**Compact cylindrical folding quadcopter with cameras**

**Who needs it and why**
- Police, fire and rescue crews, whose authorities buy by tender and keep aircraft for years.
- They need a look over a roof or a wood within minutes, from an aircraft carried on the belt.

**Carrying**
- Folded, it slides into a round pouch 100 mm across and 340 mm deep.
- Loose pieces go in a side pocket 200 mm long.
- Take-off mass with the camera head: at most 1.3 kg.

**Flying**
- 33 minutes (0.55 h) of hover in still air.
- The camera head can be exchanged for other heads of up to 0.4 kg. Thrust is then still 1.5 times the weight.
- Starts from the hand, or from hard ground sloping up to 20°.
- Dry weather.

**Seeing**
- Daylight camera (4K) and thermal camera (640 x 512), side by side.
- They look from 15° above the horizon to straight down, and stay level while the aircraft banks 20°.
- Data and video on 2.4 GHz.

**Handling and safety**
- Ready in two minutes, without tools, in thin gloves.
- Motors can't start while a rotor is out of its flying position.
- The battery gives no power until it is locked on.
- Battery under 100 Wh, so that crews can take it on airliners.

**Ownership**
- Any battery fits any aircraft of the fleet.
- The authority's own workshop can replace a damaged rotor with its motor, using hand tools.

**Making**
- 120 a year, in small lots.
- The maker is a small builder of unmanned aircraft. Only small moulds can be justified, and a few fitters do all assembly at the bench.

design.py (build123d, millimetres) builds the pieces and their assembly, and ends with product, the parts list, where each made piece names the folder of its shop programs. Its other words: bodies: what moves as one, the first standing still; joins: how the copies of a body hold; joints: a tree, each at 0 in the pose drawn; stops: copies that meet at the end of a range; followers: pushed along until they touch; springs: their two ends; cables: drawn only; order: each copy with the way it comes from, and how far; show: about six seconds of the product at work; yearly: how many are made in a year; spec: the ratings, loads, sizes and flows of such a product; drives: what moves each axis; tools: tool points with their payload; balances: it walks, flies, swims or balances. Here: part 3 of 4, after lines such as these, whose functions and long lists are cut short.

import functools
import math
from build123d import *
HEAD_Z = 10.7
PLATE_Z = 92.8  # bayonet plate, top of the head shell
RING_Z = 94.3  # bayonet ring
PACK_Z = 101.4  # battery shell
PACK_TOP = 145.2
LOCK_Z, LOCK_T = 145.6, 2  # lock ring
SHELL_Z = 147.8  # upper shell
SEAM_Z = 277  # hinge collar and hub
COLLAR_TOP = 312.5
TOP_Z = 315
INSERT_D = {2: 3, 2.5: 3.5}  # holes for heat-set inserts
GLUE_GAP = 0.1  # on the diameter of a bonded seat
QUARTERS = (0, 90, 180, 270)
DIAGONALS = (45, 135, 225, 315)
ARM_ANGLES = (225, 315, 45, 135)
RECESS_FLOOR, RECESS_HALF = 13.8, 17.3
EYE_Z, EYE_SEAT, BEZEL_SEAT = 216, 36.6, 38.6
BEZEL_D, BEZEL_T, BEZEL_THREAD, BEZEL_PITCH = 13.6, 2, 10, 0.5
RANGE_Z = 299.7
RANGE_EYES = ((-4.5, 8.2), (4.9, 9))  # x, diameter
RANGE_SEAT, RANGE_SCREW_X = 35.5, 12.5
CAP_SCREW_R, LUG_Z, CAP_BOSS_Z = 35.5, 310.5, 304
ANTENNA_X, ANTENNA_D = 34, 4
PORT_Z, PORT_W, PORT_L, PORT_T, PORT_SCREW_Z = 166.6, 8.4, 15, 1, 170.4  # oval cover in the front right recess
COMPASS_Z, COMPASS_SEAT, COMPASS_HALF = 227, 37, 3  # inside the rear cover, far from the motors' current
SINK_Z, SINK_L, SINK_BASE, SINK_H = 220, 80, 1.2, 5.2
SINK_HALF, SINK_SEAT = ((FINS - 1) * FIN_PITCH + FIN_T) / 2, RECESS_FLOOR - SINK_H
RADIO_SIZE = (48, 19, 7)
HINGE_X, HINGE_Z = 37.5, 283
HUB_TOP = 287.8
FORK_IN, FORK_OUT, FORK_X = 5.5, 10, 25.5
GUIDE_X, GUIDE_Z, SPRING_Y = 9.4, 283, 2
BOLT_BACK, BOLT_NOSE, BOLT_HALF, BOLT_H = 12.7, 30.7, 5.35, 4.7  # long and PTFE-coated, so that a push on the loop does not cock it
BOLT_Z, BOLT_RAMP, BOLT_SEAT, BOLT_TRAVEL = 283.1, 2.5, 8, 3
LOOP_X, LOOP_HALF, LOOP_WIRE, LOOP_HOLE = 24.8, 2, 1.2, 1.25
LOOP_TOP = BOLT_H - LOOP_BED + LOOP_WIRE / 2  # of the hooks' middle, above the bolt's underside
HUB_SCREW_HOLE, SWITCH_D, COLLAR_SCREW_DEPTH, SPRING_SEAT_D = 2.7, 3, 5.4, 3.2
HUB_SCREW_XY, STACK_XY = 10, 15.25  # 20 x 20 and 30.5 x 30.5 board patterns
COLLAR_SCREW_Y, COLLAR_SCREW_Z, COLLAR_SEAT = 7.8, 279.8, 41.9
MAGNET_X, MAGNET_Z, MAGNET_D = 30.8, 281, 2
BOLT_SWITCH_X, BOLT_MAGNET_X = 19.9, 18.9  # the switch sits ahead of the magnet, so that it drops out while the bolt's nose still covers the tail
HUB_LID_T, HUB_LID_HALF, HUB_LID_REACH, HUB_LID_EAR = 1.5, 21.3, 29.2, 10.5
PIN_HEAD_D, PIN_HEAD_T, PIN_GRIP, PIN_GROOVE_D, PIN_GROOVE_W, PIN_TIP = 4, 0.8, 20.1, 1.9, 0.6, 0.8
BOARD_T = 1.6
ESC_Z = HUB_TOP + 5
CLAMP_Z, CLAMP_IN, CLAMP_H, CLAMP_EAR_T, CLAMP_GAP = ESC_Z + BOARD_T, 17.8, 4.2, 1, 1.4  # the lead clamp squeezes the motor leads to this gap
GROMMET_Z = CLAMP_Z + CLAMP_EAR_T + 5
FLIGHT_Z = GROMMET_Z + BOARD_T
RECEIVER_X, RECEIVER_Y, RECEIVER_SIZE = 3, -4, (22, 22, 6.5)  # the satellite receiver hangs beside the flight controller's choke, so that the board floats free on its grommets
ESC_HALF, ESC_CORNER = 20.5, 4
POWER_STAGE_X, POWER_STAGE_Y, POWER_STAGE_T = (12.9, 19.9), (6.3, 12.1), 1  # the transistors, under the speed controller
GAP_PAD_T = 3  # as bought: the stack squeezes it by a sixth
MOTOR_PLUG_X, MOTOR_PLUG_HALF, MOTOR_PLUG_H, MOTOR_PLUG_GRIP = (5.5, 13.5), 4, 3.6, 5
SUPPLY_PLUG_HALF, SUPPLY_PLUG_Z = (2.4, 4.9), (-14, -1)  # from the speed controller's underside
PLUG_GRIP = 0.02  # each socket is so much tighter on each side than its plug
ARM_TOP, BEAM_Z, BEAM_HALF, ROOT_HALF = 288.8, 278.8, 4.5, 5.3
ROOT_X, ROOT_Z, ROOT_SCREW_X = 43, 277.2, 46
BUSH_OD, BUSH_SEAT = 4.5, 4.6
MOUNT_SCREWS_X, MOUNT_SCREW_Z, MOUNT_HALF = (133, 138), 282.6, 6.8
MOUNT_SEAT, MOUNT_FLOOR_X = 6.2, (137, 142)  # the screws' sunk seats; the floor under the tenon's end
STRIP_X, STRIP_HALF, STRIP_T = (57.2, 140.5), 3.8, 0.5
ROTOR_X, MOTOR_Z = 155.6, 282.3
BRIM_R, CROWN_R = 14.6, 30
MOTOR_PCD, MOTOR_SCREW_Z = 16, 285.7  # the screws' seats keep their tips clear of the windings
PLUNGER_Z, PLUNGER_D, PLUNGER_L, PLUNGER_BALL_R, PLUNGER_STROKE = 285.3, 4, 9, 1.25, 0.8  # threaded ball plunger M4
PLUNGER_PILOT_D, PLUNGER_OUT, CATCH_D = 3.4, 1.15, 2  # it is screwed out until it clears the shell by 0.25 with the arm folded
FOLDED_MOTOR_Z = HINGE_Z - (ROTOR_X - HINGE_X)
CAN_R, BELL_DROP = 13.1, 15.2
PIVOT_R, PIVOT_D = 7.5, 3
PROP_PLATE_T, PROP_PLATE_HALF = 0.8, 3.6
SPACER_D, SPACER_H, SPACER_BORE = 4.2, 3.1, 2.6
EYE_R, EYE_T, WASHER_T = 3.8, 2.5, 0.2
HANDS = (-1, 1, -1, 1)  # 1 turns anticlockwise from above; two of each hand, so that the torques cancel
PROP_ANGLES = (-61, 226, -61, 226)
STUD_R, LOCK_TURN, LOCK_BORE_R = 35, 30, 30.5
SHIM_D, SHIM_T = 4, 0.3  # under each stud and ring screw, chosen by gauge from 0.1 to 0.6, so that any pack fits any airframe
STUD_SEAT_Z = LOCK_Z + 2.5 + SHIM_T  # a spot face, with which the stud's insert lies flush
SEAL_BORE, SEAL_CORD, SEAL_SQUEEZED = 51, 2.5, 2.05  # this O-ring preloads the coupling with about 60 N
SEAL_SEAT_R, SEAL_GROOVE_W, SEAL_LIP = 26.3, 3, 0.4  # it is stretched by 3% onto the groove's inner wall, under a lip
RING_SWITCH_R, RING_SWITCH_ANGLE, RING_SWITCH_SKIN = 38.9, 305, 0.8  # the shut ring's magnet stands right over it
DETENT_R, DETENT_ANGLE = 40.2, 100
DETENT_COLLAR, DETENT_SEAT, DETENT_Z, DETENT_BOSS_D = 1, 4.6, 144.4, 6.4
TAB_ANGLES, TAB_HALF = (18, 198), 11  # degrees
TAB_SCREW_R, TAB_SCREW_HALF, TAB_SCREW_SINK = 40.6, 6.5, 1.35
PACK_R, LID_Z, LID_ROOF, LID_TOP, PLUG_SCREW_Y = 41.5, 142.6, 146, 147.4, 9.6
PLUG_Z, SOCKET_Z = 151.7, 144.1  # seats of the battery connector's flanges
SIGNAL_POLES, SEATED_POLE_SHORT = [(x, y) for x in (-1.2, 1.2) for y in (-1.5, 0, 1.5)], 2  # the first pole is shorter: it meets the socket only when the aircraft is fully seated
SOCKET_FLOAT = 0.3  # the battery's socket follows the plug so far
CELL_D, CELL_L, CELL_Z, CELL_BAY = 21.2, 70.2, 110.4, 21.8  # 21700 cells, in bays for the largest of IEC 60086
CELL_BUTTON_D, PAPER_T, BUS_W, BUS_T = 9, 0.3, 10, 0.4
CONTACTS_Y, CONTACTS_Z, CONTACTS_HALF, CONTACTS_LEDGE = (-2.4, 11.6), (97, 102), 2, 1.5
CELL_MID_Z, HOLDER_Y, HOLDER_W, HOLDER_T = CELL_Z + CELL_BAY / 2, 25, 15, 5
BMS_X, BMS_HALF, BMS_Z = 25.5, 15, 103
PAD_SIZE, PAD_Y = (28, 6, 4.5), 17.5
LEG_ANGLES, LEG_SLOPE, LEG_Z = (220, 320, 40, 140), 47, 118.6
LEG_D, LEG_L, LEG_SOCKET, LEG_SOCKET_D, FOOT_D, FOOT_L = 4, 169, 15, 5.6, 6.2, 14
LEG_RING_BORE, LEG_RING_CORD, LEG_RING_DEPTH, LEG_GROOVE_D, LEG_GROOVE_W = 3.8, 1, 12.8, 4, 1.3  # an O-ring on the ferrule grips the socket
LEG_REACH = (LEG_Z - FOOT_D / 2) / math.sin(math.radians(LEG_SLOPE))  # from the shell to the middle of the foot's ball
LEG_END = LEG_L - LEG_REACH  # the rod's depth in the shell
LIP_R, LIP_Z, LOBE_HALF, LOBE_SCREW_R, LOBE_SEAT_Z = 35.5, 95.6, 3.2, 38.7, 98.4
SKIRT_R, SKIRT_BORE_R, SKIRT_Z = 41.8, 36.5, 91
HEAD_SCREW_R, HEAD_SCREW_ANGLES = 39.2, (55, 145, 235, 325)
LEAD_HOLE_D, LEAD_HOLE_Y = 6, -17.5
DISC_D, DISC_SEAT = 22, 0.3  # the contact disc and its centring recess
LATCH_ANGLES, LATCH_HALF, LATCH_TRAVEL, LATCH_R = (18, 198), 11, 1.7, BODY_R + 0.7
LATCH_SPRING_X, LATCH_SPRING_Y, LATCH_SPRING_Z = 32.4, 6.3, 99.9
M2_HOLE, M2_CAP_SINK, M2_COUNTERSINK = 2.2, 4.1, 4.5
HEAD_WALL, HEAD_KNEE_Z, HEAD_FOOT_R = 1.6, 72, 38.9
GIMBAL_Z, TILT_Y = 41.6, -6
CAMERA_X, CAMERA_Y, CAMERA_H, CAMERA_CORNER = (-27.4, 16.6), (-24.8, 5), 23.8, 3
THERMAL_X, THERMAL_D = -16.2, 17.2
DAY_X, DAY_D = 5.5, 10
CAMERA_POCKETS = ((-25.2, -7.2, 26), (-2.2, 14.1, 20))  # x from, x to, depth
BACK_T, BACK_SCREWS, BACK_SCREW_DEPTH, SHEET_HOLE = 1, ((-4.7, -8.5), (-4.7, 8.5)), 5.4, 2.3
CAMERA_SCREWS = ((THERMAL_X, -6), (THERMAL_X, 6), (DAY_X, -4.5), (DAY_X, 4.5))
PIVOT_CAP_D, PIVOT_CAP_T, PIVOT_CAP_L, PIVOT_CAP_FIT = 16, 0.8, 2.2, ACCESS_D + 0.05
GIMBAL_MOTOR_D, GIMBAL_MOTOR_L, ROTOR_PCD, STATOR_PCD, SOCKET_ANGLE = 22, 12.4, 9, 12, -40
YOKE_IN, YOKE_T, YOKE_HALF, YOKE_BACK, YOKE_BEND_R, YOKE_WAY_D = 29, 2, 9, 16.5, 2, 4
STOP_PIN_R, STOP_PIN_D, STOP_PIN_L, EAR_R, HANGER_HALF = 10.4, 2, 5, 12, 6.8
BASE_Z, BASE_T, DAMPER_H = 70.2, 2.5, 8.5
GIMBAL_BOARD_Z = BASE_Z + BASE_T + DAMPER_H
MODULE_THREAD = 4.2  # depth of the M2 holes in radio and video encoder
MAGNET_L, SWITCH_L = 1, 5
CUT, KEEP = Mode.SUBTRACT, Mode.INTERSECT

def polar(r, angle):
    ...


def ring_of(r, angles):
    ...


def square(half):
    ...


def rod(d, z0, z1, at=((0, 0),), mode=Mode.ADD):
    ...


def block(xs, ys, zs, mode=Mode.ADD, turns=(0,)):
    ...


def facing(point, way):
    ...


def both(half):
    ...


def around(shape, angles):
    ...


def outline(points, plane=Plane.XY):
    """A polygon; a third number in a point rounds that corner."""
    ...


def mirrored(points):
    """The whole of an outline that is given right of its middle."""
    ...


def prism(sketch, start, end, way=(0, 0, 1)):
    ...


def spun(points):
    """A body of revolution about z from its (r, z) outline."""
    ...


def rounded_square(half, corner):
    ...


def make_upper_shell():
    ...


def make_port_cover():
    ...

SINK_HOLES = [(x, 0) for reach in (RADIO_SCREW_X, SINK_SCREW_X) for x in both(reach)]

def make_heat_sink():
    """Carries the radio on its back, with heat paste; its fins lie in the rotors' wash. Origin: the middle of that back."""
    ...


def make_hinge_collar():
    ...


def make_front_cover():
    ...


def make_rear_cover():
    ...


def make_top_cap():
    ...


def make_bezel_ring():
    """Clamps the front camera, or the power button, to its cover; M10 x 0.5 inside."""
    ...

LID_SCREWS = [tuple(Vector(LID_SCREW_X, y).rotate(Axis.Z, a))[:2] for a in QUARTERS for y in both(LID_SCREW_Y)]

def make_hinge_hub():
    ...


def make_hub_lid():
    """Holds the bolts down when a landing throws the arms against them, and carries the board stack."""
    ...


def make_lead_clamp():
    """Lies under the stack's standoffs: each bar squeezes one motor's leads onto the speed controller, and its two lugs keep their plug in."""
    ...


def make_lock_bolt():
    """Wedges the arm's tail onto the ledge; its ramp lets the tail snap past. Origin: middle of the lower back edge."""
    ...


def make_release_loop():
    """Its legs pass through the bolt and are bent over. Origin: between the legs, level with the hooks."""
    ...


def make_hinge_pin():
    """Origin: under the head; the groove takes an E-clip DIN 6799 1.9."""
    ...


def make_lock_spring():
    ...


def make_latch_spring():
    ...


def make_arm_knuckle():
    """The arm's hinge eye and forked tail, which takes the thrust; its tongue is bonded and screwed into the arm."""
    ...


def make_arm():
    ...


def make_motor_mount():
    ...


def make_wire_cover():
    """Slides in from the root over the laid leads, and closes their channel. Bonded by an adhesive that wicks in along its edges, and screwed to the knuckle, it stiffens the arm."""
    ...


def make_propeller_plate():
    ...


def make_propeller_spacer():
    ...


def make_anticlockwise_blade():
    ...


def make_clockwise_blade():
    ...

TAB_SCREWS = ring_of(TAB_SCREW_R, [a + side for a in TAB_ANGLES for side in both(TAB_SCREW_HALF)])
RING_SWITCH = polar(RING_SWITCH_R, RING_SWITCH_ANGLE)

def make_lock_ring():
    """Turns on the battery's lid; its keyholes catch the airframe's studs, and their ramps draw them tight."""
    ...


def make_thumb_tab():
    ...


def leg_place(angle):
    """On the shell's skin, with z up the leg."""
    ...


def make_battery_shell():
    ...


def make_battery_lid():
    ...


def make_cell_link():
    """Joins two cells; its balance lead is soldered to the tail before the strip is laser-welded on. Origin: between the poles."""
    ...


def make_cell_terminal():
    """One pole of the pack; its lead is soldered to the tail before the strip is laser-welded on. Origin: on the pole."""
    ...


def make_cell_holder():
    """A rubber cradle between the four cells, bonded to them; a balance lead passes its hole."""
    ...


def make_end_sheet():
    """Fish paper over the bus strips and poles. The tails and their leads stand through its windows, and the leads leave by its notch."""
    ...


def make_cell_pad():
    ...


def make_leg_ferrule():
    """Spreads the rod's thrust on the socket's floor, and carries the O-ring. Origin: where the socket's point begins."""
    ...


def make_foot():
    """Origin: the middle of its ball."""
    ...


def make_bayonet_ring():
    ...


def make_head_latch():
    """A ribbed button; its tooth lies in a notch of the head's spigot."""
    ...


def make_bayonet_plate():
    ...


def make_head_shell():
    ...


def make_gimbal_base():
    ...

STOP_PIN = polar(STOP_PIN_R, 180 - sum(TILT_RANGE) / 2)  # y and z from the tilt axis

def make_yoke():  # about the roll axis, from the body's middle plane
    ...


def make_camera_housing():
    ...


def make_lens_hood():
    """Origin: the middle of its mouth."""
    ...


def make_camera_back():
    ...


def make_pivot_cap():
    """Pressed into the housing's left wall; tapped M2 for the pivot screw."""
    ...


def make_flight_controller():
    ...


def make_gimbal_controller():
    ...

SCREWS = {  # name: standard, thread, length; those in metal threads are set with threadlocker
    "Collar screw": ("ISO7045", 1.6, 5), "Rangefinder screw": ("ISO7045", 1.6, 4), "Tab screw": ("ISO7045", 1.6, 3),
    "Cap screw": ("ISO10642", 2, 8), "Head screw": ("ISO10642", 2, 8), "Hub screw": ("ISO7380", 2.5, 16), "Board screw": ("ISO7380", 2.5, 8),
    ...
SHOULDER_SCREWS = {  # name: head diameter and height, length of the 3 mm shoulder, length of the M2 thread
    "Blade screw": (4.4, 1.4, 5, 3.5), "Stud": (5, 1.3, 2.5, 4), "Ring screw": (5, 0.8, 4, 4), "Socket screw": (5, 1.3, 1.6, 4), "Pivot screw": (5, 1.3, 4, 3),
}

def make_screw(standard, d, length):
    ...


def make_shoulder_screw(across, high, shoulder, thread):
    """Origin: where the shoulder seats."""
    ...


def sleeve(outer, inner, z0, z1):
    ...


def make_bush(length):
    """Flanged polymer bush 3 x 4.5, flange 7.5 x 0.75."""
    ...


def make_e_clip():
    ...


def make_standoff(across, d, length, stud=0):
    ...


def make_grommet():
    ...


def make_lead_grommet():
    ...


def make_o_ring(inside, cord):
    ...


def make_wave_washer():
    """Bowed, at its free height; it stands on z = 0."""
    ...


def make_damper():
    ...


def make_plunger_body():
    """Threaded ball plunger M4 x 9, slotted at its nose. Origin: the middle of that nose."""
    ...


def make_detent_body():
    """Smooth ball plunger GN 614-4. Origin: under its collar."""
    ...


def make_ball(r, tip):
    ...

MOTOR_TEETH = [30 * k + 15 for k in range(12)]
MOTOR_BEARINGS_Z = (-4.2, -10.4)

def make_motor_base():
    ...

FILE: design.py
def make_motor_stator():
    with BuildPart() as stator:
        rod(22, -10, -4.2)
        rod(20.6, -10, -4.2, mode=CUT)
        block((10, 12), both(0.7), (-10, -4.2), CUT, turns=[a + 15 for a in MOTOR_TEETH])
        block((5.5, 10.6), both(0.8), (-10, -4.2), turns=MOTOR_TEETH)
        rod(12.4, -10, -4.2)
        rod(10, -10, -4.2, mode=CUT)
    return stator.part


def make_motor_winding():
    with BuildPart() as coils:
        with BuildSketch(Plane.YZ.offset(6.6)) as turn:
            with Locations((0, -7.1)):
                RectangleRounded(3.3, 7.4, 1.2)
                Rectangle(1.6, 5.8, mode=CUT)
        add(around(extrude(turn.sketch, amount=3.4, mode=Mode.PRIVATE), MOTOR_TEETH))
        add(sleeve(14.4, 12.6, -4.1, -3.6))  # links between the coils
    return coils.part


def make_motor_can():
    with BuildPart() as can:
        rod(2 * CAN_R, -11.9, -3.9)
        rod(24.6, -11.9, -3.9, mode=CUT)
        block((11.25, 12.4), both(1.9), (-10.2, -4.1), turns=[k * 360 / 14 for k in range(14)])  # magnets
    return can.part


def make_motor_bell():
    with BuildPart() as bell:
        add(spun([(0, -0.3), (1.99, -0.3), (1.99, -10.4), (2.6, -10.4), (2.6, -11.1), (12.3, -11.1), (12.3, -11.9), (CAN_R, -11.9), (CAN_R, -12.4), (CAN_R - 0.4, -12.8), (2.7, -12.8), (2.7, -BELL_DROP), (0, -BELL_DROP)]))
        opening = outline([(5.6, -1, 0.6), (10, -4, 0.8), (11.2, 0, 8), (10, 4, 0.8), (5.6, 1, 0.6)])
        add(around(prism(opening, -13, -11), range(30, 360, 60)), mode=CUT)
        rod(4.6, -BELL_DROP, -11.1, ring_of(PIVOT_R, (0, 180)))
        rod(2, -BELL_DROP, -11.1, ring_of(PIVOT_R, (0, 180)), CUT)
        rod(2.5, -BELL_DROP, -10.6, mode=CUT)
    return bell.part


# The gimbal motor: the stator's face at z = 0, the rotor's at its length.
def make_gimbal_stator():
    with BuildPart() as stator:
        add(spun([(2.6, 0), (GIMBAL_MOTOR_D / 2, 0), (GIMBAL_MOTOR_D / 2, 6.2), (9, 6.2), (9, 8.4), (2.6, 8.4)]))
        rod(2, 0, 3.6, ring_of(STATOR_PCD / 2, DIAGONALS), CUT)
        block((9.3, 12), both(2.3), (0.9, 5.1), CUT, turns=(SOCKET_ANGLE,))
    return stator.part


def make_gimbal_rotor():
    with BuildPart() as rotor:
        add(spun([(1.75, 0.5), (2.55, 0.5), (2.55, 8.6), (9.3, 8.6), (9.3, 6.4), (10.8, 6.4), (10.8, GIMBAL_MOTOR_L, 0.5), (1.75, GIMBAL_MOTOR_L)]))
        rod(2, GIMBAL_MOTOR_L - 3.6, GIMBAL_MOTOR_L, ring_of(ROTOR_PCD / 2, DIAGONALS), CUT)
    return rotor.part


def make_gimbal_socket():
    with BuildPart() as socket:
        block((9.3, 11.8), both(2.3), (0.9, 5.1), turns=(SOCKET_ANGLE,))
    return socket.part


def make_camera(x, across, depth):
    """A camera core, which stands on the camera's back."""
    with BuildPart() as core:
        extrude(rounded_square(across / 2, 3), amount=depth)
        rod(2, 0, 4, [(0, z) for at, z in CAMERA_SCREWS if at == x], CUT)
    return core.part


def make_lens(d, z0, z1, bulge):
    with BuildPart() as lens:
        with BuildSketch(Plane.XZ):
            with BuildLine():
                Polyline((0, z1 + bulge), (0, z0), (d / 2, z0), (d / 2, z1))
                TangentArc((0, z1 + bulge), (d / 2, z1), tangent=(1, 0))
            make_face()
        revolve(axis=Axis.Z)
    return lens.part


def make_eye_body():
    """Front camera or power button: a square body behind the cover and an M10 x 0.5 barrel through it."""
    with BuildPart() as body:
        block(both(6), both(6), (-3, 0))
        rod(BEZEL_THREAD, 0, 3.4)
    return body.part


def make_rangefinder():
    """Origin: its seat in the collar; z looks forward."""
    with BuildPart() as unit:
        block(both(15), both(5), (-7, 0))
        for x, d in RANGE_EYES:
            add(Pos(x, 0) * spun([(0, 0), (d / 2 - 0.5, 0), (d / 2 - 0.5, 4.2), (d / 2 - 1.1, 4.2), (1.6, 2.6), (0, 2.6)]))
        rod(1.6, -4, 0, [(x, 0) for x in both(RANGE_SCREW_X)], CUT)
    return unit.part


def make_module(x, y, z, holes=()):
    """A boxed electronic unit that stands on z = 0, with M2 holes in that face"""
    with BuildPart() as unit:
        with BuildSketch():
            RectangleRounded(x, y, min(x, y) / 12)
        extrude(amount=z)
        if holes:
            rod(2, 0, MODULE_THREAD, holes, CUT)
    return unit.part


def make_speed_controller():
    with BuildPart() as unit:
        extrude(rounded_square(ESC_HALF, ESC_CORNER), amount=BOARD_T)
        rod(2.8, 0, BOARD_T, square(STACK_XY), CUT)
        for s in (-1, 1):
            block(POWER_STAGE_X, [s * y for y in POWER_STAGE_Y], (-POWER_STAGE_T, 0), turns=QUARTERS)
        block((5.5, 11.5), (5.5, 11.5), (BOARD_T, BOARD_T + 0.9), turns=QUARTERS)  # one processor a motor
        # a socket for each motor, and the supply's, which hangs in the hub's bore
        block((MOTOR_PLUG_X[0] - 0.6, MOTOR_PLUG_X[0] + MOTOR_PLUG_GRIP), both(MOTOR_PLUG_HALF + 0.8), (BOARD_T, BOARD_T + MOTOR_PLUG_H + 0.7), turns=QUARTERS)
        add(around(motor_plug(PLUG_GRIP), QUARTERS), mode=CUT)
        block(*[both(half + 0.5) for half in SUPPLY_PLUG_HALF], (SUPPLY_PLUG_Z[1] - 6, 0), turns=(-45,))
        add(around(supply_plug(PLUG_GRIP), (-45,)), mode=CUT)
    return unit.part


def motor_plug(less=0):  # keyed by two bevelled corners
    half, (low, high) = MOTOR_PLUG_HALF - less, (BOARD_T, BOARD_T + MOTOR_PLUG_H - less)
    return prism(outline(mirrored([(half, low), (half, high - 1), (half - 1, high)]), Plane.YZ), *MOTOR_PLUG_X, (1, 0, 0))


def supply_plug(less=0):  # keyed likewise
    x, y = (half - less for half in SUPPLY_PLUG_HALF)
    return prism(outline(mirrored([(x, -y), (x, y - 1.4), (x - 1.4, y)])), *SUPPLY_PLUG_Z)


def make_motor_plug():
    with BuildPart() as plug:
        add(motor_plug())
    return plug.part


def make_supply_plug():
    with BuildPart() as plug:
        add(supply_plug())
    return plug.part


def make_thermal_pad():
    with BuildPart() as pad:
        block(POWER_STAGE_X, POWER_STAGE_Y, (HUB_TOP + HUB_LID_T, HUB_TOP + HUB_LID_T + GAP_PAD_T))
    return pad.part


def make_protection_board():
    with BuildPart() as unit:
        block((0, BOARD_T), both(BMS_HALF), (0, LID_Z - BMS_Z - 0.2))
        for y in (-10, -3, 4):
            block((BOARD_T, BOARD_T + 1.2), (y, y + 6), (26, 32))
        block((BOARD_T, BOARD_T + 1.5), both(5), (10, 18))
    return unit.part


def make_connector(behind, ahead, blades):
    """One half of the battery connector. Origin: the seat of its flange; z points to the other half"""
    with BuildPart() as half:
        block(both(3.5), both(12), (0, 1.5))
        block(both(3.5), both(6.5), (-behind, ahead))
        rod(M2_HOLE if blades else PIVOT_D + 2 * SOCKET_FLOAT, 0, 1.5, ring_of(PLUG_SCREW_Y, (90, 270)), CUT)
        if blades:
            rod(0.6, ahead, ahead + 5 - SEATED_POLE_SHORT, SIGNAL_POLES[:1])
            rod(0.6, ahead, ahead + 5, SIGNAL_POLES[1:])
        else:
            rod(0.9, ahead - 5.3, ahead, SIGNAL_POLES, CUT)
        for y in both(4):
            if blades:
                add(Pos(0, y) * prism(outline(mirrored([(0.4, ahead), (0.4, ahead + 4.4), (0.1, ahead + 5)]), Plane.YZ), *both(2), (1, 0, 0)))
            else:
                add(Pos(0, y) * prism(outline(mirrored([(0.4, ahead - 5.3), (0.4, ahead - 0.8), (1, ahead)]), Plane.YZ), *both(2.4), (1, 0, 0)), mode=CUT)
    return half.part


def make_spring_contacts():
    with BuildPart() as unit:
        block(both(CONTACTS_HALF), CONTACTS_Y, CONTACTS_Z)
        rod(1.2, RING_Z + 1.2, CONTACTS_Z[0], [(0, 2.3 * k) for k in range(5)])  # the pins, pressed in by half of their stroke
    return unit.part


def make_cell_tape():  # keeps the two layers of cells apart
    with BuildPart() as tape:
        block(both(3), both(30), (0, CELL_BAY - CELL_D))
    return tape.part


def make_cell():
    """Its plus button points along z."""
    with BuildPart() as cell:
        rod(CELL_D, -CELL_L / 2, CELL_L / 2 - PAPER_T)
        rod(CELL_BUTTON_D, 0, CELL_L / 2)
    return cell.part


# ======== Where the copies stand
def spots(points, z, way=(0, 0, 1)):
    return [facing((x, y, z), way) for x, y in points]


def each(frames, places):
    return [frame * place for frame in frames for place in places]


def on_face(y, way, points):
    """Places given in x and z about the roll axis, on a face that looks along y."""
    return [facing((x, y, GIMBAL_Z + z), (0, way, 0)) for x, z in points]


def on_side(x, way, d):
    return [facing((x, TILT_Y + y, GIMBAL_Z + z), (way, 0, 0)) for y, z in ring_of(d / 2, DIAGONALS)]


DOWN = (0, 0, -1)
HERE = Location()
HUB = Rot(0, 0, 45)
ARMS = [Rot(0, 0, a) for a in ARM_ANGLES]
MOTORS = [arm * Pos(ROTOR_X, 0, MOTOR_Z) for arm in ARMS]
ROTORS = [Pos(motor.position) * Rot(0, 0, a) for motor, a in zip(MOTORS, PROP_ANGLES)]
SPACER_DROP = BELL_DROP + PROP_PLATE_T + SPACER_H
BLADE_DROP = BELL_DROP + PROP_PLATE_T + WASHER_T + EYE_T / 2
PIVOTS = each(ROTORS, [Rot(0, 0, a) * Pos(PIVOT_R, 0, -BLADE_DROP) for a in (0, 180)])
TIP_PLUNGERS = each(ARMS, [facing((ROTOR_X + BRIM_R + PLUNGER_OUT, 0, PLUNGER_Z), (1, 0, 0))])
RING_PLUNGER = Pos(*polar(DETENT_R, DETENT_ANGLE), DETENT_Z)
DETENT_PRESS = 0.07  # how far the lock ring holds its ball in
LATCHES = [Rot(0, 0, a) for a in LATCH_ANGLES]
LEGS = [leg_place(a) for a in LEG_ANGLES]
EYES = [Rot(0, 0, a) * Plane.XZ.location * Pos(0, EYE_Z, EYE_SEAT) for a in (0, 180)]
RANGEFINDER = Plane.XZ.location * Pos(0, RANGE_Z, RANGE_SEAT)
SINK = ARMS[3] * Plane((SINK_SEAT, 0, SINK_Z), x_dir=(0, 0, 1), z_dir=(1, 0, 0)).location
COMPASS = facing((0, COMPASS_SEAT, COMPASS_Z), (0, -1, 0))
PORT_SCREW = ARMS[1] * facing((RECESS_FLOOR, 0, PORT_SCREW_Z), (1, 0, 0))
RING_SWITCH_Z = PACK_TOP - RING_SWITCH_SKIN
CAMERA_BACK = Plane.XZ.location * Pos(0, GIMBAL_Z, -CAMERA_Y[1])
ROLL_MOTOR = Plane((0, YOKE_BACK + GIMBAL_MOTOR_L, GIMBAL_Z), x_dir=DOWN, z_dir=(0, -1, 0)).location
TILT_MOTOR = Plane((YOKE_IN, TILT_Y, GIMBAL_Z), x_dir=(0, -1, 0), z_dir=(-1, 0, 0)).location
CELLS = [(x * CELL_BAY / 2, CELL_Z + k * CELL_BAY) for x, k in ((1, 0), (-1, 0), (-1, 1), (1, 1))]  # in the order of the series
CELL_PLUS = [facing((x, 0, z), (0, s, 0)) for (x, z), s in zip(CELLS, (-1, 1, -1, 1))]
CELL_END = CELL_L / 2
CELL_LINKS = [Plane((x, s * CELL_END, CELL_MID_Z + z), x_dir=(-x, 0, -z), z_dir=(0, s, 0)).location for x, z, s in ((0, -CELL_BAY / 2, -1), (-CELL_BAY / 2, 0, 1), (0, CELL_BAY / 2, -1))]
CELL_TERMINALS = [Plane((x, CELL_END, z), x_dir=(-1, 0, 0), z_dir=(0, 1, 0)).location for x, z in CELLS[::3]]
SHEET_Y = CELL_END + BUS_T
SCREW_PLACES = {
    "Collar screw": each(ARMS, [facing((COLLAR_SEAT, y, COLLAR_SCREW_Z), (1, 0, 0)) for y in both(COLLAR_SCREW_Y)]),
    "Rangefinder screw": [RANGEFINDER * Pos(x, 0, 1.2) for x in both(RANGE_SCREW_X)],
    "Tab screw": spots(TAB_SCREWS, LOCK_Z + LOCK_T - TAB_SCREW_SINK),
    "Cap screw": spots(ring_of(CAP_SCREW_R, DIAGONALS), TOP_Z),
    "Head screw": spots(ring_of(HEAD_SCREW_R, HEAD_SCREW_ANGLES), RING_Z),
    "Hub screw": each([HUB], spots(square(HUB_SCREW_XY), HUB_TOP + HUB_LID_T)),
    "Lid screw": each([HUB], spots(LID_SCREWS, HUB_TOP + HUB_LID_T)),
    "Board screw": each([HUB], spots(square(STACK_XY), GROMMET_Z + 3 * BOARD_T)),
    "Plug screw": spots(ring_of(PLUG_SCREW_Y, (90, 270)), PLUG_Z - 1.5, DOWN),
    "Radio screw": each([SINK], spots(SINK_HOLES[:2], SINK_BASE)),
    "Sink screw": each([SINK], spots(SINK_HOLES[2:], SINK_BASE)),
    "Port screw": [PORT_SCREW],
    "Root screw": each(ARMS, [facing((ROOT_SCREW_X, 0, ROOT_Z), DOWN)]),
    "Mount screw": each(ARMS, [facing((x, s * MOUNT_SEAT, MOUNT_SCREW_Z), (0, s, 0)) for s in (1, -1) for x in MOUNT_SCREWS_X]),
    "Motor screw": each(MOTORS, spots(ring_of(MOTOR_PCD / 2, DIAGONALS), MOTOR_SCREW_Z - MOTOR_Z)),
    "Propeller screw": each(ROTORS, [facing((0, 0, -BELL_DROP - 2 * PROP_PLATE_T - SPACER_H), DOWN)]),
    "Lobe screw": spots(ring_of(LOBE_SCREW_R, DIAGONALS), LOBE_SEAT_Z, DOWN),
    "Plate screw": spots(square(HUB_SCREW_XY) + square(STACK_XY), RING_Z),
    "Damper screw": spots(square(STACK_XY), BASE_Z, DOWN),
    "Base screw": on_face(YOKE_BACK + GIMBAL_MOTOR_L + 3, 1, ring_of(STATOR_PCD / 2, DIAGONALS)),
    "Yoke screw": on_face(YOKE_BACK - YOKE_T, -1, ring_of(ROTOR_PCD / 2, DIAGONALS)) + on_side(YOKE_IN + YOKE_T, 1, STATOR_PCD),
    "Rotor screw": on_side(CAMERA_POCKETS[1][1], -1, ROTOR_PCD),
    "Back screw": on_face(CAMERA_Y[1] + BACK_T, 1, CAMERA_SCREWS + BACK_SCREWS),
}


def screws(name):
    return [place * make_screw(*SCREWS[name]) for place in SCREW_PLACES[name]]


def put(shape, places):
    return [place * shape for place in places]


if __name__ == "__main__":
    insert = sleeve(INSERT_D[2], 2, -4, 0)
    assembly = Compound(children=[
        HERE * make_battery_shell(),  # Battery shell-1
        HERE * make_battery_lid(),  # Battery lid-1
        HERE * make_bayonet_ring(),  # Bayonet ring-1
        Pos(0, 0, LOCK_Z) * make_lock_ring(),  # Lock ring-1
        *around(make_thumb_tab(), TAB_ANGLES),  # Thumb tab
        *put(make_head_latch(), LATCHES),  # Head latch
        *put(make_latch_spring(), each(LATCHES, [facing((LATCH_SPRING_X, y, LATCH_SPRING_Z), (1, 0, 0)) for y in both(LATCH_SPRING_Y)])),  # Latch spring
        *put(make_cell(), CELL_PLUS),  # Cell
        *put(sleeve(CELL_D - 0.4, CELL_BUTTON_D + 0.5, CELL_END - PAPER_T, CELL_END), CELL_PLUS),  # Cell ring
        *put(make_cell_link(), CELL_LINKS),  # Cell link
        *put(make_cell_terminal(), CELL_TERMINALS),  # Cell terminal
        *put(make_end_sheet(), [Plane.XZ.location * Pos(0, CELL_MID_Z, z) for z in (SHEET_Y, -SHEET_Y - PAPER_T)]),  # End sheet
        *put(make_cell_holder(), [Plane.XZ.location * Pos(0, CELL_MID_Z, y - HOLDER_T / 2) for y in both(HOLDER_Y)]),  # Cell holder
        *put(make_cell_tape(), spots([(x, 0) for x in both(CELL_BAY / 2)], CELL_Z + CELL_D / 2)),  # Cell tape
        *put(make_cell_pad(), spots([(0, y) for y in both(PAD_Y)], LID_ROOF - PAD_SIZE[2])),  # Cell pad
        Pos(BMS_X, 0, BMS_Z) * make_protection_board(),  # Protection board-1
        Pos(0, 0, SOCKET_Z) * make_connector(2.4, 5.4, False),  # Battery socket-1
        HERE * make_spring_contacts(),  # Spring contacts-1
        Pos(0, 0, SHELL_Z - SEAL_SQUEEZED / 2) * make_o_ring(2 * SEAL_SEAT_R, SEAL_CORD),  # Coupling seal-1
        Pos(*RING_SWITCH, RING_SWITCH_Z) * sleeve(SWITCH_D, 0, -SWITCH_L, 0),  # Ring switch-1
        RING_PLUNGER * make_detent_body(),  # Detent body-1
        RING_PLUNGER * make_ball(1.5, DETENT_COLLAR + PLUNGER_STROKE - DETENT_PRESS),  # Detent ball-1
        *put(sleeve(LEG_D, 0, -LEG_REACH, LEG_END), LEGS),  # Leg
        *put(make_leg_ferrule(), each(LEGS, [Pos(0, 0, LEG_SOCKET)])),  # Leg ferrule
        *put(make_o_ring(LEG_RING_BORE, LEG_RING_CORD), each(LEGS, [Pos(0, 0, LEG_RING_DEPTH)])),  # Leg ring
        *put(make_foot(), each(LEGS, [Pos(0, 0, -LEG_REACH)])),  # Foot
        *put(make_shoulder_screw(*SHOULDER_SCREWS["Ring screw"]), spots(ring_of(STUD_R, DIAGONALS), LID_Z)),  # Ring screw
        *put(sleeve(SHIM_D, 2.1, 0, SHIM_T), spots(ring_of(STUD_R, DIAGONALS), LID_Z - SHIM_T) + spots(ring_of(STUD_R, QUARTERS), STUD_SEAT_Z, DOWN)),  # Shim
        *put(insert, spots(ring_of(STUD_R, DIAGONALS), LID_Z - SHIM_T) + spots(ring_of(LOBE_SCREW_R, DIAGONALS), PACK_Z, DOWN) + spots(ring_of(PLUG_SCREW_Y, (90, 270)), SOCKET_Z)),  # Battery insert
        *screws("Tab screw"),  # Tab screw
        *put(make_shoulder_screw(*SHOULDER_SCREWS["Socket screw"]), spots(ring_of(PLUG_SCREW_Y, (90, 270)), SOCKET_Z)),  # Socket screw
        *screws("Lobe screw"),  # Lobe screw

        HERE * make_upper_shell(),  # Upper shell-1
        HERE * make_hinge_collar(),  # Hinge collar-1
        HERE * make_front_cover(),  # Front cover-1
        Rot(0, 0, 180) * make_rear_cover(),  # Rear cover-1
        HERE * make_top_cap(),  # Top cap-1
        ARMS[1] * make_port_cover(),  # Port cover-1
        HUB * make_hinge_hub(),  # Hinge hub-1
        HUB * Pos(0, 0, HUB_TOP) * make_hub_lid(),  # Hub lid-1
        *put(make_lock_bolt(), each(ARMS, [Pos(BOLT_BACK, 0, BOLT_Z)])),  # Lock bolt
        *put(make_release_loop(), each(ARMS, [Pos(LOOP_X, 0, BOLT_Z + LOOP_TOP)])),  # Release loop
        *put(make_lock_spring(), each(ARMS, [facing((GUIDE_X, y, BOLT_Z + BOLT_H / 2), (1, 0, 0)) for y in both(SPRING_Y)])),  # Lock spring
        *put(make_hinge_pin(), each(ARMS, [facing((HINGE_X, FORK_OUT, HINGE_Z), (0, 1, 0))])),  # Hinge pin
        *put(make_e_clip(), each(ARMS, [Plane((HINGE_X, FORK_OUT - PIN_GRIP - 0.05, HINGE_Z), x_dir=DOWN, z_dir=(0, -1, 0)).location])),  # E-clip
        *put(sleeve(SWITCH_D, 0, 0, SWITCH_L), each(ARMS, [facing((x, FORK_IN + 0.2, z), (0, 1, 0)) for x, z in ((MAGNET_X, MAGNET_Z), (BOLT_SWITCH_X, BOLT_Z + BOLT_H / 2))])),  # Arm switch
        *put(sleeve(4.2, 2.5, 0, 5), each([HUB], spots(square(STACK_XY), HUB_TOP))),  # Clinch standoff
        HUB * Pos(0, 0, ESC_Z) * make_speed_controller(),  # Speed controller-1
        *put(make_thermal_pad(), each(ARMS, [HERE, Pos(0, -sum(POWER_STAGE_Y))])),  # Thermal pad
        *put(make_motor_plug(), each(ARMS, [Pos(0, 0, ESC_Z)])),  # Motor plug
        Pos(0, 0, ESC_Z) * make_supply_plug(),  # Supply plug-1
        HUB * Pos(0, 0, CLAMP_Z) * make_lead_clamp(),  # Lead clamp-1
        *put(make_standoff(5, 2.5, 5, 6), each([HUB], spots(square(STACK_XY), CLAMP_Z + CLAMP_EAR_T))),  # Stack standoff
        *put(make_grommet(), each([HUB], spots(square(STACK_XY), GROMMET_Z))),  # Grommet
        HUB * Pos(0, 0, FLIGHT_Z) * make_flight_controller(),  # Flight controller-1
        facing((RECEIVER_X, RECEIVER_Y, COLLAR_TOP + 0.9), DOWN) * make_module(*RECEIVER_SIZE),  # Satellite receiver-1
        RANGEFINDER * make_rangefinder(),  # Rangefinder-1
        *put(make_lens(3, 2.6, 3, 0.6), [RANGEFINDER * Pos(x, 0) for x, _ in RANGE_EYES]),  # Rangefinder lens
        EYES[0] * make_eye_body(),  # Front camera-1
        EYES[0] * make_lens(9.6, 3.4, 3.6, 1.2),  # Front camera lens-1
        EYES[1] * make_eye_body(),  # Power button-1
        *put(make_bezel_ring(), each(EYES, [Pos(0, 0, BEZEL_SEAT - EYE_SEAT)])),  # Bezel ring
        COMPASS * make_module(2 * COMPASS_HALF, 2 * COMPASS_HALF, 2.5),  # Compass-1
        SINK * make_heat_sink(),  # Heat sink-1
        SINK * Rot(180, 0, 0) * make_module(*RADIO_SIZE, SINK_HOLES[:2]),  # Radio-1
        *put(sleeve(ANTENNA_D, 0, -55, 0), spots(ring_of(ANTENNA_X, (0, 180)), SEAM_Z - 0.5)),  # Antenna
        *put(sleeve(4.4, 2.2, 0, 0.6), each(ARMS, [facing((RECESS_FLOOR, 0, FOLDED_MOTOR_Z), (1, 0, 0))])),  # Bumper
        Plane((0, 0, PLUG_Z), x_dir=(1, 0, 0), z_dir=DOWN).location * make_connector(6, 1.5, True),  # Battery plug-1
        *put(make_shoulder_screw(*SHOULDER_SCREWS["Stud"]), spots(ring_of(STUD_R, QUARTERS), STUD_SEAT_Z - SHIM_T, DOWN)),  # Stud
        *put(insert, spots(ring_of(STUD_R, QUARTERS), STUD_SEAT_Z, DOWN) + spots(ring_of(PLUG_SCREW_Y, (90, 270)), PLUG_Z, DOWN) + spots(ring_of(CAP_SCREW_R, DIAGONALS), LUG_Z) + each([SINK], spots(SINK_HOLES[2:], 0)) + [PORT_SCREW * Pos(0, 0, -PORT_T)]),  # Airframe insert
        *put(sleeve(INSERT_D[2.5], 2.5, -5, 0), each([HUB], spots(square(HUB_SCREW_XY), SEAM_Z))),  # Hub insert
        *screws("Collar screw"),  # Collar screw
        *screws("Rangefinder screw"),  # Rangefinder screw
        *screws("Cap screw"),  # Cap screw
        *screws("Hub screw"),  # Hub screw
        *screws("Lid screw"),  # Lid screw
        *screws("Board screw"),  # Board screw
        *screws("Plug screw"),  # Plug screw
        *screws("Radio screw"),  # Radio screw
        *screws("Sink screw"),  # Sink screw
        *screws("Port screw"),  # Port screw

        *put(make_arm(), ARMS),  # Arm
        *put(make_arm_knuckle(), ARMS),  # Arm knuckle
        *put(make_motor_mount(), ARMS),  # Motor mount
        *put(make_wire_cover(), each(ARMS, [Pos(0, 0, BEAM_Z - STRIP_T)])),  # Wire cover
        *put(make_bush(5), each(ARMS, [facing((HINGE_X, s * BUSH_SEAT, HINGE_Z), (0, s, 0)) for s in (1, -1)])),  # Hinge bush
        *put(sleeve(MAGNET_D, 0, 0, MAGNET_L), each(ARMS, [facing((MAGNET_X, BUSH_SEAT, MAGNET_Z), (0, -1, 0))]) + spots([RING_SWITCH], LOCK_Z) + each(ARMS, [facing((BOLT_MAGNET_X, BOLT_HALF, BOLT_Z + BOLT_H / 2), (0, -1, 0))])),  # Magnet
        *put(make_plunger_body(), TIP_PLUNGERS),  # Plunger body
        *put(make_ball(PLUNGER_BALL_R, PLUNGER_STROKE), TIP_PLUNGERS),  # Plunger ball
        *put(make_motor_base(), MOTORS),  # Motor base
        *put(make_motor_stator(), MOTORS),  # Motor stator
        *put(make_motor_winding(), MOTORS),  # Motor winding
        *put(sleeve(8, 4.02, 0, 3), each(MOTORS, [Pos(0, 0, z) for z in MOTOR_BEARINGS_Z])),  # Motor bearing
        *put(make_motor_can(), ROTORS),  # Motor can
        *put(make_motor_bell(), ROTORS),  # Motor bell
        *put(make_propeller_plate(), each(ROTORS, [Pos(0, 0, -BELL_DROP - PROP_PLATE_T - k * (SPACER_H + PROP_PLATE_T)) for k in (0, 1)])),  # Propeller plate
        *put(make_propeller_spacer(), each(ROTORS, [Pos(0, 0, -SPACER_DROP)])),  # Propeller spacer
        *put(make_clockwise_blade(), [p for k, p in enumerate(PIVOTS) if HANDS[k // 2] < 0]),  # Clockwise blade
        *put(make_anticlockwise_blade(), [p for k, p in enumerate(PIVOTS) if HANDS[k // 2] > 0]),  # Anticlockwise blade
        *put(sleeve(5, 3.05, 0, WASHER_T), each(PIVOTS, [Pos(0, 0, EYE_T / 2)])),  # Blade washer
        *put(make_wave_washer(), each(PIVOTS, [Pos(0, 0, BLADE_DROP - SPACER_DROP)])),  # Wave washer
        *put(make_shoulder_screw(*SHOULDER_SCREWS["Blade screw"]), each(PIVOTS, [facing((0, 0, BLADE_DROP - BELL_DROP), DOWN)])),  # Blade screw
        *screws("Root screw"),  # Root screw
        *screws("Mount screw"),  # Mount screw
        *screws("Motor screw"),  # Motor screw
        *screws("Propeller screw"),  # Propeller screw

        HERE * make_head_shell(),  # Head shell-1
        HERE * make_bayonet_plate(),  # Bayonet plate-1
        HERE * sleeve(DISC_D, 0, RING_Z - DISC_SEAT, RING_Z + 1.2),  # Contact disc-1
        Pos(0, LEAD_HOLE_Y, PLATE_Z) * make_lead_grommet(),  # Lead grommet-1
        facing((0, 0, PLATE_Z), DOWN) * make_module(25, 25, 5, square(HUB_SCREW_XY)),  # Video encoder-1
        *put(make_standoff(4, 2, 10), spots(square(STACK_XY), GIMBAL_BOARD_Z + BOARD_T)),  # Head standoff
        Pos(0, 0, GIMBAL_BOARD_Z) * make_gimbal_controller(),  # Gimbal controller-1
        *put(make_damper(), spots(square(STACK_XY), BASE_Z + BASE_T)),  # Damper
        HERE * make_gimbal_base(),  # Gimbal base-1
        Pos(0, 29.5, HEAD_Z + HEAD_WALL) * make_module(12, 10, 7),  # Ground sensor-1
        *put(make_gimbal_stator(), [ROLL_MOTOR, TILT_MOTOR]),  # Gimbal stator
        *put(make_gimbal_socket(), [ROLL_MOTOR, TILT_MOTOR]),  # Gimbal motor socket
        *put(make_gimbal_rotor(), [ROLL_MOTOR, TILT_MOTOR]),  # Gimbal rotor
        Pos(0, 0, GIMBAL_Z) * make_yoke(),  # Yoke-1
        facing((-YOKE_IN - YOKE_T, TILT_Y, GIMBAL_Z), (-1, 0, 0)) * make_bush(2.75),  # Tilt bush-1
        *put(sleeve(YOKE_WAY_D - GLUE_GAP, 3.3, 0, YOKE_T), [facing((0, YOKE_BACK, GIMBAL_Z), (0, -1, 0)), facing((YOKE_IN, TILT_Y, GIMBAL_Z), (1, 0, 0)), facing((CAMERA_POCKETS[1][1], TILT_Y, GIMBAL_Z), (1, 0, 0))]),  # Cable bush
        Pos(0, 0, GIMBAL_Z) * make_camera_housing(),  # Camera housing-1
        facing((DAY_X, CAMERA_Y[0], GIMBAL_Z), (0, -1, 0)) * make_lens_hood(),  # Lens hood-1
        facing((CAMERA_POCKETS[0][0], TILT_Y + STOP_PIN[0], GIMBAL_Z + STOP_PIN[1]), (-1, 0, 0)) * sleeve(STOP_PIN_D, 0, 0, STOP_PIN_L),  # Stop pin-1
        CAMERA_BACK * Pos(0, 0, -BACK_T) * make_camera_back(),  # Camera back-1
        facing((CAMERA_X[0], TILT_Y, GIMBAL_Z), (-1, 0, 0)) * make_pivot_cap(),  # Pivot cap-1
        facing((CAMERA_X[0] - PIVOT_CAP_T, TILT_Y, GIMBAL_Z), (-1, 0, 0)) * make_shoulder_screw(*SHOULDER_SCREWS["Pivot screw"]),  # Pivot screw-1
        CAMERA_BACK * Pos(THERMAL_X, 0) * make_camera(THERMAL_X, 17.4, 24),  # Thermal camera-1
        CAMERA_BACK * Pos(THERMAL_X, 0) * make_lens(THERMAL_D - 0.2, 24, 28.4, 1.3),  # Thermal lens-1
        CAMERA_BACK * Pos(DAY_X, 0) * make_camera(DAY_X, 13, 16),  # Daylight camera-1
        CAMERA_BACK * Pos(DAY_X, 0) * make_lens(DAY_D - 0.2, 16, 21.6, 2.4),  # Daylight lens-1
        CAMERA_BACK * Pos(DAY_X, 8.5) * make_module(8, 3, 8),  # Camera inertial sensor-1
        *put(insert, spots(ring_of(HEAD_SCREW_R, HEAD_SCREW_ANGLES), SKIRT_Z)),  # Head insert
        *screws("Head screw"),  # Head screw
        *screws("Plate screw"),  # Plate screw
        *screws("Damper screw"),  # Damper screw
        *screws("Base screw"),  # Base screw
        *screws("Yoke screw"),  # Yoke screw
        *screws("Rotor screw"),  # Rotor screw
        *screws("Back screw"),  # Back screw
    ])


# ======== The product
def of(name, *numbers):
    return [f"{name}-{n}" for n in numbers]


def some(name, count, k=0):
    """The k-th run of so many copies."""
    return of(name, *range(k * count + 1, (k + 1) * count + 1))


def point(place, x, y, z):
    return [round(v, 3) for v in (place * Pos(x, y, z)).position]


def way(place, x, y, z):
    return [round(b - a, 3) for a, b in zip(point(place, 0, 0, 0), point(place, x, y, z))]


def thread(d, start, end, male=False, pitch=None):
    return {"male": male, "d": d, "pitch": pitch or {1.6: 0.35, 2: 0.4, 2.5: 0.45, 3: 0.5, 4: 0.7}[d], "from": list(start), "to": list(end)}


def tapped(d, points, z0, z1):
    return [thread(d, (x, y, z0), (x, y, z1)) for x, y in points]


def made(name, material, finish, **more):
    return {name: {"folder": name.lower().replace(" ", "_"), "material": material, "finish": finish, **more}}


def bought(name, unit, material, finish, grams, **more):
    return {name: {"bought": unit, "material": material, "finish": finish, "grams": grams, **more}}


def blade_name(k, side):
    return f"{'Anticlockwise' if HANDS[k] > 0 else 'Clockwise'} blade-{2 * (k // 2) + side + 1}"


GRAPHITE, BLACK, BRIGHT = "#3a3b40 plastic", "#1d1e22 plastic", "aluminium"
ALLOY, HARD_ALLOY, SHEET_ALLOY = "aluminium 6061-T6", "aluminium 7075-T6", "aluminium 5052-H32"
MOTOR = "brushless outrunner motor 2206, 1000 KV, 14.4 V 12 A, two blade bosses"
GIMBAL_MOTOR = "brushless gimbal motor 22 x 12.4, hollow shaft, magnetic encoder, 14.4 V 0.5 A"
PLUNGER = "threaded ball plunger M4 x 9, ball 2.5, stainless, 5 to 10 N"
DETENT = "smooth ball plunger 4 mm, ball 3, heavy spring, stainless, 6 to 12 N"
RANGE_UNIT, FRONT_UNIT = "laser rangefinder module, 40 m, 5 V 0.5 W", "obstacle camera module with its own video encoder, M10 x 0.5 barrel, 5 V 0.5 W"
THERMAL_UNIT, DAY_UNIT = "thermal camera core 640 x 512 with lens, 5 V 0.8 W", "daylight camera module 4K with lens, 5 V 1 W"
BARREL = [thread(BEZEL_THREAD, (0, 0, 0), (0, 0, 3.4), True, BEZEL_PITCH)]

pieces = {
    **{k: v for name in ("Upper shell", "Hinge collar", "Front cover", "Rear cover", "Top cap", "Port cover", "Battery shell", "Battery lid", "Head shell") for k, v in made(name, "PA12", GRAPHITE).items()},
    **made("Arm", "PA12", BLACK),
    **made("Arm knuckle", HARD_ALLOY, "black anodised"),
    **made("Heat sink", ALLOY, "black anodised"),
    **made("Motor mount", "PA12", BLACK),
    **made("Gimbal base", "PA12", BLACK),
    **made("Lead clamp", "PA12", BLACK),
    **made("Hinge hub", HARD_ALLOY, "black anodised"),
    **made("Hub lid", SHEET_ALLOY, BRIGHT),
    **made("Lock bolt", "stainless steel 303", "dark grey paint"),
    **made("Release loop", "stainless spring steel 301", "stainless steel", set=True),
    **made("Lock spring", "stainless steel 304", "stainless steel"),
    **made("Latch spring", "stainless steel 304", "stainless steel"),
    **made("Hinge pin", "stainless steel 303", "stainless steel"),
    **made("Bezel ring", ALLOY, "black anodised", threads=[thread(BEZEL_THREAD, (0, 0, 0), (0, 0, BEZEL_T), pitch=BEZEL_PITCH)]),
    **made("Wire cover", SHEET_ALLOY, BRIGHT),
    **made("Propeller plate", HARD_ALLOY, BRIGHT),
    **made("Propeller spacer", ALLOY, BRIGHT),
    **made("Clockwise blade", "PA6-GF30", "#2a2a2c plastic"),
    **made("Anticlockwise blade", "PA6-GF30", "#2a2a2c plastic"),
    **made("Lock ring", ALLOY, BRIGHT),
    **made("Thumb tab", ALLOY, BRIGHT),
    **made("Bayonet ring", ALLOY, BRIGHT),
    **made("Head latch", ALLOY, BRIGHT),
    **made("Bayonet plate", ALLOY, BRIGHT),
    **made("Cell pad", "foam", "black foam"),
    **made("Cell holder", "rubber EPDM", "black rubber"),
    **made("End sheet", "card", "card"),  # self-adhesive fish paper
    **made("Cell link", "copper", "copper"),
    **made("Cell terminal", "copper", "copper"),
    **made("Leg ferrule", HARD_ALLOY, "black anodised"),
    **made("Foot", "rubber EPDM", "#2c2c2e rubber"),
    **made("Yoke", SHEET_ALLOY, "black anodised"),
    **made("Camera housing", ALLOY, "#c4c4c8 paint"),
    **made("Lens hood", ALLOY, "black anodised"),
    **made("Camera back", SHEET_ALLOY, "black anodised"),
    **made("Pivot cap", ALLOY, "black anodised"),
    **made("Flight controller", "FR4", "green"),
    **made("Gimbal controller", "FR4", "green"),
    **{name: {"bought": f"{standard} {'' if standard == 'TAPPING' else 'M'}{d}x{length}", "finish": "stainless steel"} for name, (standard, d, length) in SCREWS.items()},
    **{name: {"bought": f"low-head shoulder screw 3 x {shoulder}, M2 x {length} with locking patch", "material": "stainless steel", "finish": "stainless steel", "grams": 0.4, "threads": [thread(2, (0, 0, 0), (0, 0, -length), True)]} for name, (_, _, shoulder, length) in SHOULDER_SCREWS.items()},
    **{f"{module} insert": {"bought": "INSERT M2x4"} for module in ("Battery", "Airframe", "Head")},
    "Hub insert": {"bought": "INSERT M2.5x5"},
    "Clinch standoff": {"bought": "STANDOFF M2.5x5"},
    "E-clip": {"bought": "DIN6799 1.9"},
    "Leg ring": {"bought": f"ORING {LEG_RING_BORE}x{LEG_RING_CORD}"},
    "Stop pin": {"bought": f"ISO2338 {STOP_PIN_D}x{STOP_PIN_L}", "finish": "blackened steel"},
    "Magnet": {"bought": f"MAGNET {MAGNET_D}x{MAGNET_L}"},
    **bought("Stack standoff", "male-female hexagon standoff M2.5 x 5 + 6, 5 across flats, brass", "brass", "brass", 1, threads=[thread(2.5, (0, 0, 0), (0, 0, -6), True), thread(2.5, (0, 0, 5), (0, 0, 1))]),
    **bought("Head standoff", "hexagon standoff M2 x 10, female-female, 4 across flats, brass", "brass", "brass", 0.9, threads=[thread(2, (0, 0, 0), (0, 0, 10))]),
    **bought("Hinge bush", "flanged plain bush 3 x 4.5 x 5, flange 7.5, plastic", "filled pa6 with solid lubricant", "dark grey plastic", 0.09),
    **bought("Tilt bush", "flanged plain bush 3 x 4.5 x 2.75, flange 7.5, plastic", "filled pa6 with solid lubricant", "dark grey plastic", 0.06),
    **bought("Blade washer", "PTFE washer 3 x 5 x 0.2", "PTFE", "dark grey plastic", 0.006),
    **bought("Wave washer", "curved spring washer 3.1 x 5 x 0.1, free height 0.6, 5 N at 0.4", "stainless spring steel 301", "stainless steel", 0.01, flexible=True),
    **bought("Shim", f"shim washer 2.1 x {SHIM_D} x {SHIM_T}, from a set of 0.1 to 0.6", "stainless steel", "stainless steel", 0.02),
    **bought("Coupling seal", f"O-ring {SEAL_BORE} x {SEAL_CORD}, silicone 40 Shore A", "silicone", "black rubber", 0.95),
    **bought("Thermal pad", f"self-adhesive thermal gap pad 7 x 5.8 x {GAP_PAD_T}, 3 W/mK", "silicone", "#8890a0 rubber", 0.3),
    **bought("Grommet", "board grommet M2.5 for a 4 mm hole", "silicone", "#3070c0 rubber", 0.1),
    **bought("Lead grommet", "rubber grommet for a 6 mm hole in 1.5 mm plate", "rubber", "black rubber", 0.05),
    **bought("Cable bush", "nylon cable bush 3.9 x 3.3 x 2", "PA6", "light grey plastic", 0.01),
    **bought("Damper", "vibration mount 7 x 8.5, M2 male and female", "silicone on brass", "#3070c0 rubber", 0.6, threads=[thread(2, (0, 0, 0), (0, 0, 3.3)), thread(2, (0, 0, DAMPER_H), (0, 0, DAMPER_H + 5), True)]),
    **bought("Bumper", "self-adhesive rubber washer 4.4 x 2.2 x 0.6", "rubber", "#8a7a20 rubber", 0.01),
    **bought("Plunger body", PLUNGER, "stainless steel", "stainless steel", 0.5, threads=[thread(PLUNGER_D, (0, 0, 0), (0, 0, -PLUNGER_L), True, -0.7)]),
    **bought("Plunger ball", PLUNGER, "hardened steel", "chrome", 0.06),
    **bought("Detent body", DETENT, "stainless steel", "stainless steel", 0.25),
    **bought("Detent ball", DETENT, "hardened steel", "chrome", 0.11),
    **bought("Leg", f"pultruded carbon rod {LEG_D} x {LEG_L}", "carbon fibre composite", "#18181a plastic", 3.3),
    **bought("Motor base", MOTOR, "aluminium 7075", BRIGHT, 3.2, threads=tapped(3, ring_of(MOTOR_PCD / 2, DIAGONALS), 0, -3.3)),
    **bought("Motor stator", MOTOR, "electrical steel", "steel", 6.5),
    **bought("Motor winding", MOTOR, "copper", "copper", 4.5),
    **bought("Motor bearing", MOTOR, "bearing steel", "steel", 0.55),
    **bought("Motor can", MOTOR, "steel with NdFeB magnets", "#47474a paint", 6.5, inside="nickel"),
    **bought("Motor bell", MOTOR, "aluminium and steel", "chrome", 3.2, threads=tapped(2, ring_of(PIVOT_R, (0, 180)), -BELL_DROP, -11.1) + tapped(2.5, [(0, 0)], -BELL_DROP, -10.6)),
    **bought("Gimbal stator", GIMBAL_MOTOR, "aluminium, steel and copper", "#26262a paint", 9.5, threads=tapped(2, ring_of(STATOR_PCD / 2, DIAGONALS), 0, 3.6)),
    **bought("Gimbal rotor", GIMBAL_MOTOR, "aluminium and steel", "#26262a paint", 6, threads=tapped(2, ring_of(ROTOR_PCD / 2, DIAGONALS), GIMBAL_MOTOR_L, GIMBAL_MOTOR_L - 3.6)),
    **bought("Gimbal motor socket", GIMBAL_MOTOR, "PA6", "light grey plastic", 0.1),
    **bought("Thermal camera", THERMAL_UNIT, "aluminium", "black anodised", 12, threads=tapped(2, [(0, z) for _, z in CAMERA_SCREWS[:2]], 0, 4)),
    **bought("Thermal lens", THERMAL_UNIT, "coated germanium", "#8fcdb4 paint", 5),
    **bought("Daylight camera", DAY_UNIT, "aluminium", "black anodised", 5, threads=tapped(2, [(0, z) for _, z in CAMERA_SCREWS[2:]], 0, 4)),
    **bought("Daylight lens", DAY_UNIT, "coated glass", "#77777c paint", 1.5),
    **bought("Camera inertial sensor", "six-axis inertial sensor module, 3.3 V 0.01 W", "FR4", "green", 0.4),
    **bought("Video encoder", "two-channel video encoder module with heat spreader, 5 V 2 W", "aluminium and FR4", "black anodised", 7, threads=tapped(2, square(HUB_SCREW_XY), 0, MODULE_THREAD)),
    **bought("Ground sensor", "time-of-flight distance sensor module, 5 V 0.1 W", "PC and FR4", "black plastic", 1),
    **bought("Contact disc", "five-ring gold contact disc, 2 A", "gold-plated copper on FR4", "gold", 0.9),
    **bought("Spring contacts", "five-pin spring contact block, stroke 1.4, 2 A", "PBT and gold-plated brass", "black plastic", 0.7),
    **bought("Rangefinder", RANGE_UNIT, "PC and FR4", "black plastic", 4, threads=tapped(1.6, [(x, 0) for x in both(RANGE_SCREW_X)], 0, -4)),
    **bought("Rangefinder lens", RANGE_UNIT, "coated glass", "#77777c paint", 0.02),
    **bought("Front camera", FRONT_UNIT, "aluminium and FR4", "black plastic", 1.5, threads=BARREL),
    **bought("Front camera lens", FRONT_UNIT, "coated glass", "#33363c paint", 0.2),
    **bought("Power button", "piezo push button, M10 x 0.5, 24 V 0.2 A", "aluminium", "black anodised", 1.5, threads=BARREL),
    **bought("Satellite receiver", "GNSS receiver with patch antenna, 5 V 0.2 W", "ceramic and FR4", "#c8b090 plastic", 9),
    **bought("Compass", "three-axis magnetometer module, I2C, 5 V 0.01 W", "FR4", "green", 0.3),
    **bought("Radio", "digital data and video radio module, two video inputs, 14.4 V 3 W", "aluminium and FR4", BRIGHT, 13, threads=tapped(2, SINK_HOLES[:2], 0, MODULE_THREAD)),
    **bought("Antenna", "sleeve dipole antenna 2.4 GHz, 4 x 55", "TPE and brass", "black plastic", 1.3),
    **bought("Arm switch", "unipolar Hall switch 3 x 5, on at 10 mT at most, 3.3 V", "PBT", "black plastic", 0.1),
    **bought("Ring switch", "unipolar Hall switch 3 x 5, on at 10 mT at most, 3.3 V", "PBT", "black plastic", 0.1),
    **bought("Speed controller", "four-channel brushless speed controller with sockets, 4S 20 A a channel, 30.5 x 30.5", "FR4", "#1c2f6a plastic", 14),
    **bought("Motor plug", "keyed three-pole plug with releasable crimp contacts, 15 A", "PA6 and gold-plated brass", "#d8b020 plastic", 0.6),
    **bought("Supply plug", "keyed two-pole plug, 30 A, 60 A peak", "PA6 and gold-plated brass", "#d8b020 plastic", 1.2),
    **bought("Battery plug", f"keyed blade plug, 2 power and 6 signal poles, 50 A, one signal pole {SEATED_POLE_SHORT} mm short and bridged to minus", "PA6 and gold-plated brass", "#d8b020 plastic", 2),
    **bought("Battery socket", "keyed float-mount blade socket, 2 power and 6 signal poles, 50 A", "PA6 and gold-plated brass", "#d8b020 plastic", 2),
    **bought("Cell", "lithium-ion cell 21700, 3.6 V 6 Ah, 50 A", "steel can", "#3f7f5f plastic", 73),
    **bought("Cell ring", "self-adhesive fish-paper insulating ring for 21700 cells", "card", "#4f7a5c paint", 0.08),
    **bought("Cell tape", "double-sided foam tape 6 x 0.6 x 60", "foam", "grey foam", 0.1),
    **bought("Protection board", "4S 50 A battery protection board with balancer, thermistor, fuse, power switch with two interlock inputs and a fused 2 A outlet", "FR4", "green", 7),
}

FIXED_MOTOR = (("Motor base", 1), ("Motor stator", 1), ("Motor winding", 1), ("Motor bearing", 2))

bodies = {
    "battery": [],
    "lock ring": ["Lock ring-1", *some("Thumb tab", 2), *some("Tab screw", 4), "Magnet-5"],
    "ring detent": ["Detent ball-1"],
    "right latch": ["Head latch-1"],
    "left latch": ["Head latch-2"],
    "airframe": [c for name, count in (
        ("Upper shell", 1), ("Hinge collar", 1), ("Front cover", 1), ("Rear cover", 1), ("Top cap", 1), ("Hinge hub", 1), ("Hub lid", 1), ("Lock spring", 8), ("Hinge pin", 4), ("E-clip", 4),
        ("Arm switch", 8), ("Clinch standoff", 4), ("Speed controller", 1), ("Stack standoff", 4), ("Grommet", 4), ("Flight controller", 1), ("Satellite receiver", 1), ("Rangefinder", 1),
        ("Rangefinder lens", 2), ("Front camera", 1), ("Front camera lens", 1), ("Power button", 1), ("Bezel ring", 2), ("Radio", 1), ("Antenna", 2), ("Bumper", 4), ("Battery plug", 1), ("Stud", 4),
        ("Port cover", 1), ("Port screw", 1), ("Heat sink", 1), ("Sink screw", 2), ("Compass", 1), ("Thermal pad", 8), ("Motor plug", 4), ("Supply plug", 1), ("Lead clamp", 1),
        ("Airframe insert", 13), ("Hub insert", 4), ("Collar screw", 8), ("Rangefinder screw", 2), ("Cap screw", 4), ("Hub screw", 4), ("Lid screw", 8), ("Board screw", 4), ("Plug screw", 2), ("Radio screw", 2)) for c in some(name, count)] + some("Shim", 4, 1),
    "head": [c for name, count in (
        ("Head shell", 1), ("Bayonet plate", 1), ("Contact disc", 1), ("Lead grommet", 1), ("Video encoder", 1), ("Head standoff", 4), ("Gimbal controller", 1), ("Damper", 4), ("Gimbal base", 1), ("Ground sensor", 1),
        ("Gimbal stator", 1), ("Gimbal motor socket", 1), ("Head insert", 4), ("Head screw", 4), ("Plate screw", 8), ("Damper screw", 4), ("Base screw", 4)) for c in some(name, count)],
    "yoke": ["Yoke-1", "Tilt bush-1", *some("Cable bush", 2), "Gimbal rotor-1", "Gimbal stator-2", "Gimbal motor socket-2", *some("Yoke screw", 8)],
    "camera": ["Camera housing-1", "Lens hood-1", "Cable bush-3", "Camera back-1", "Pivot cap-1", "Pivot screw-1", "Stop pin-1", "Gimbal rotor-2", "Thermal camera-1", "Thermal lens-1", "Daylight camera-1", "Daylight lens-1", "Camera inertial sensor-1", *some("Rotor screw", 4), *some("Back screw", 6)],
}
VERTICAL = [0, 0, 1]
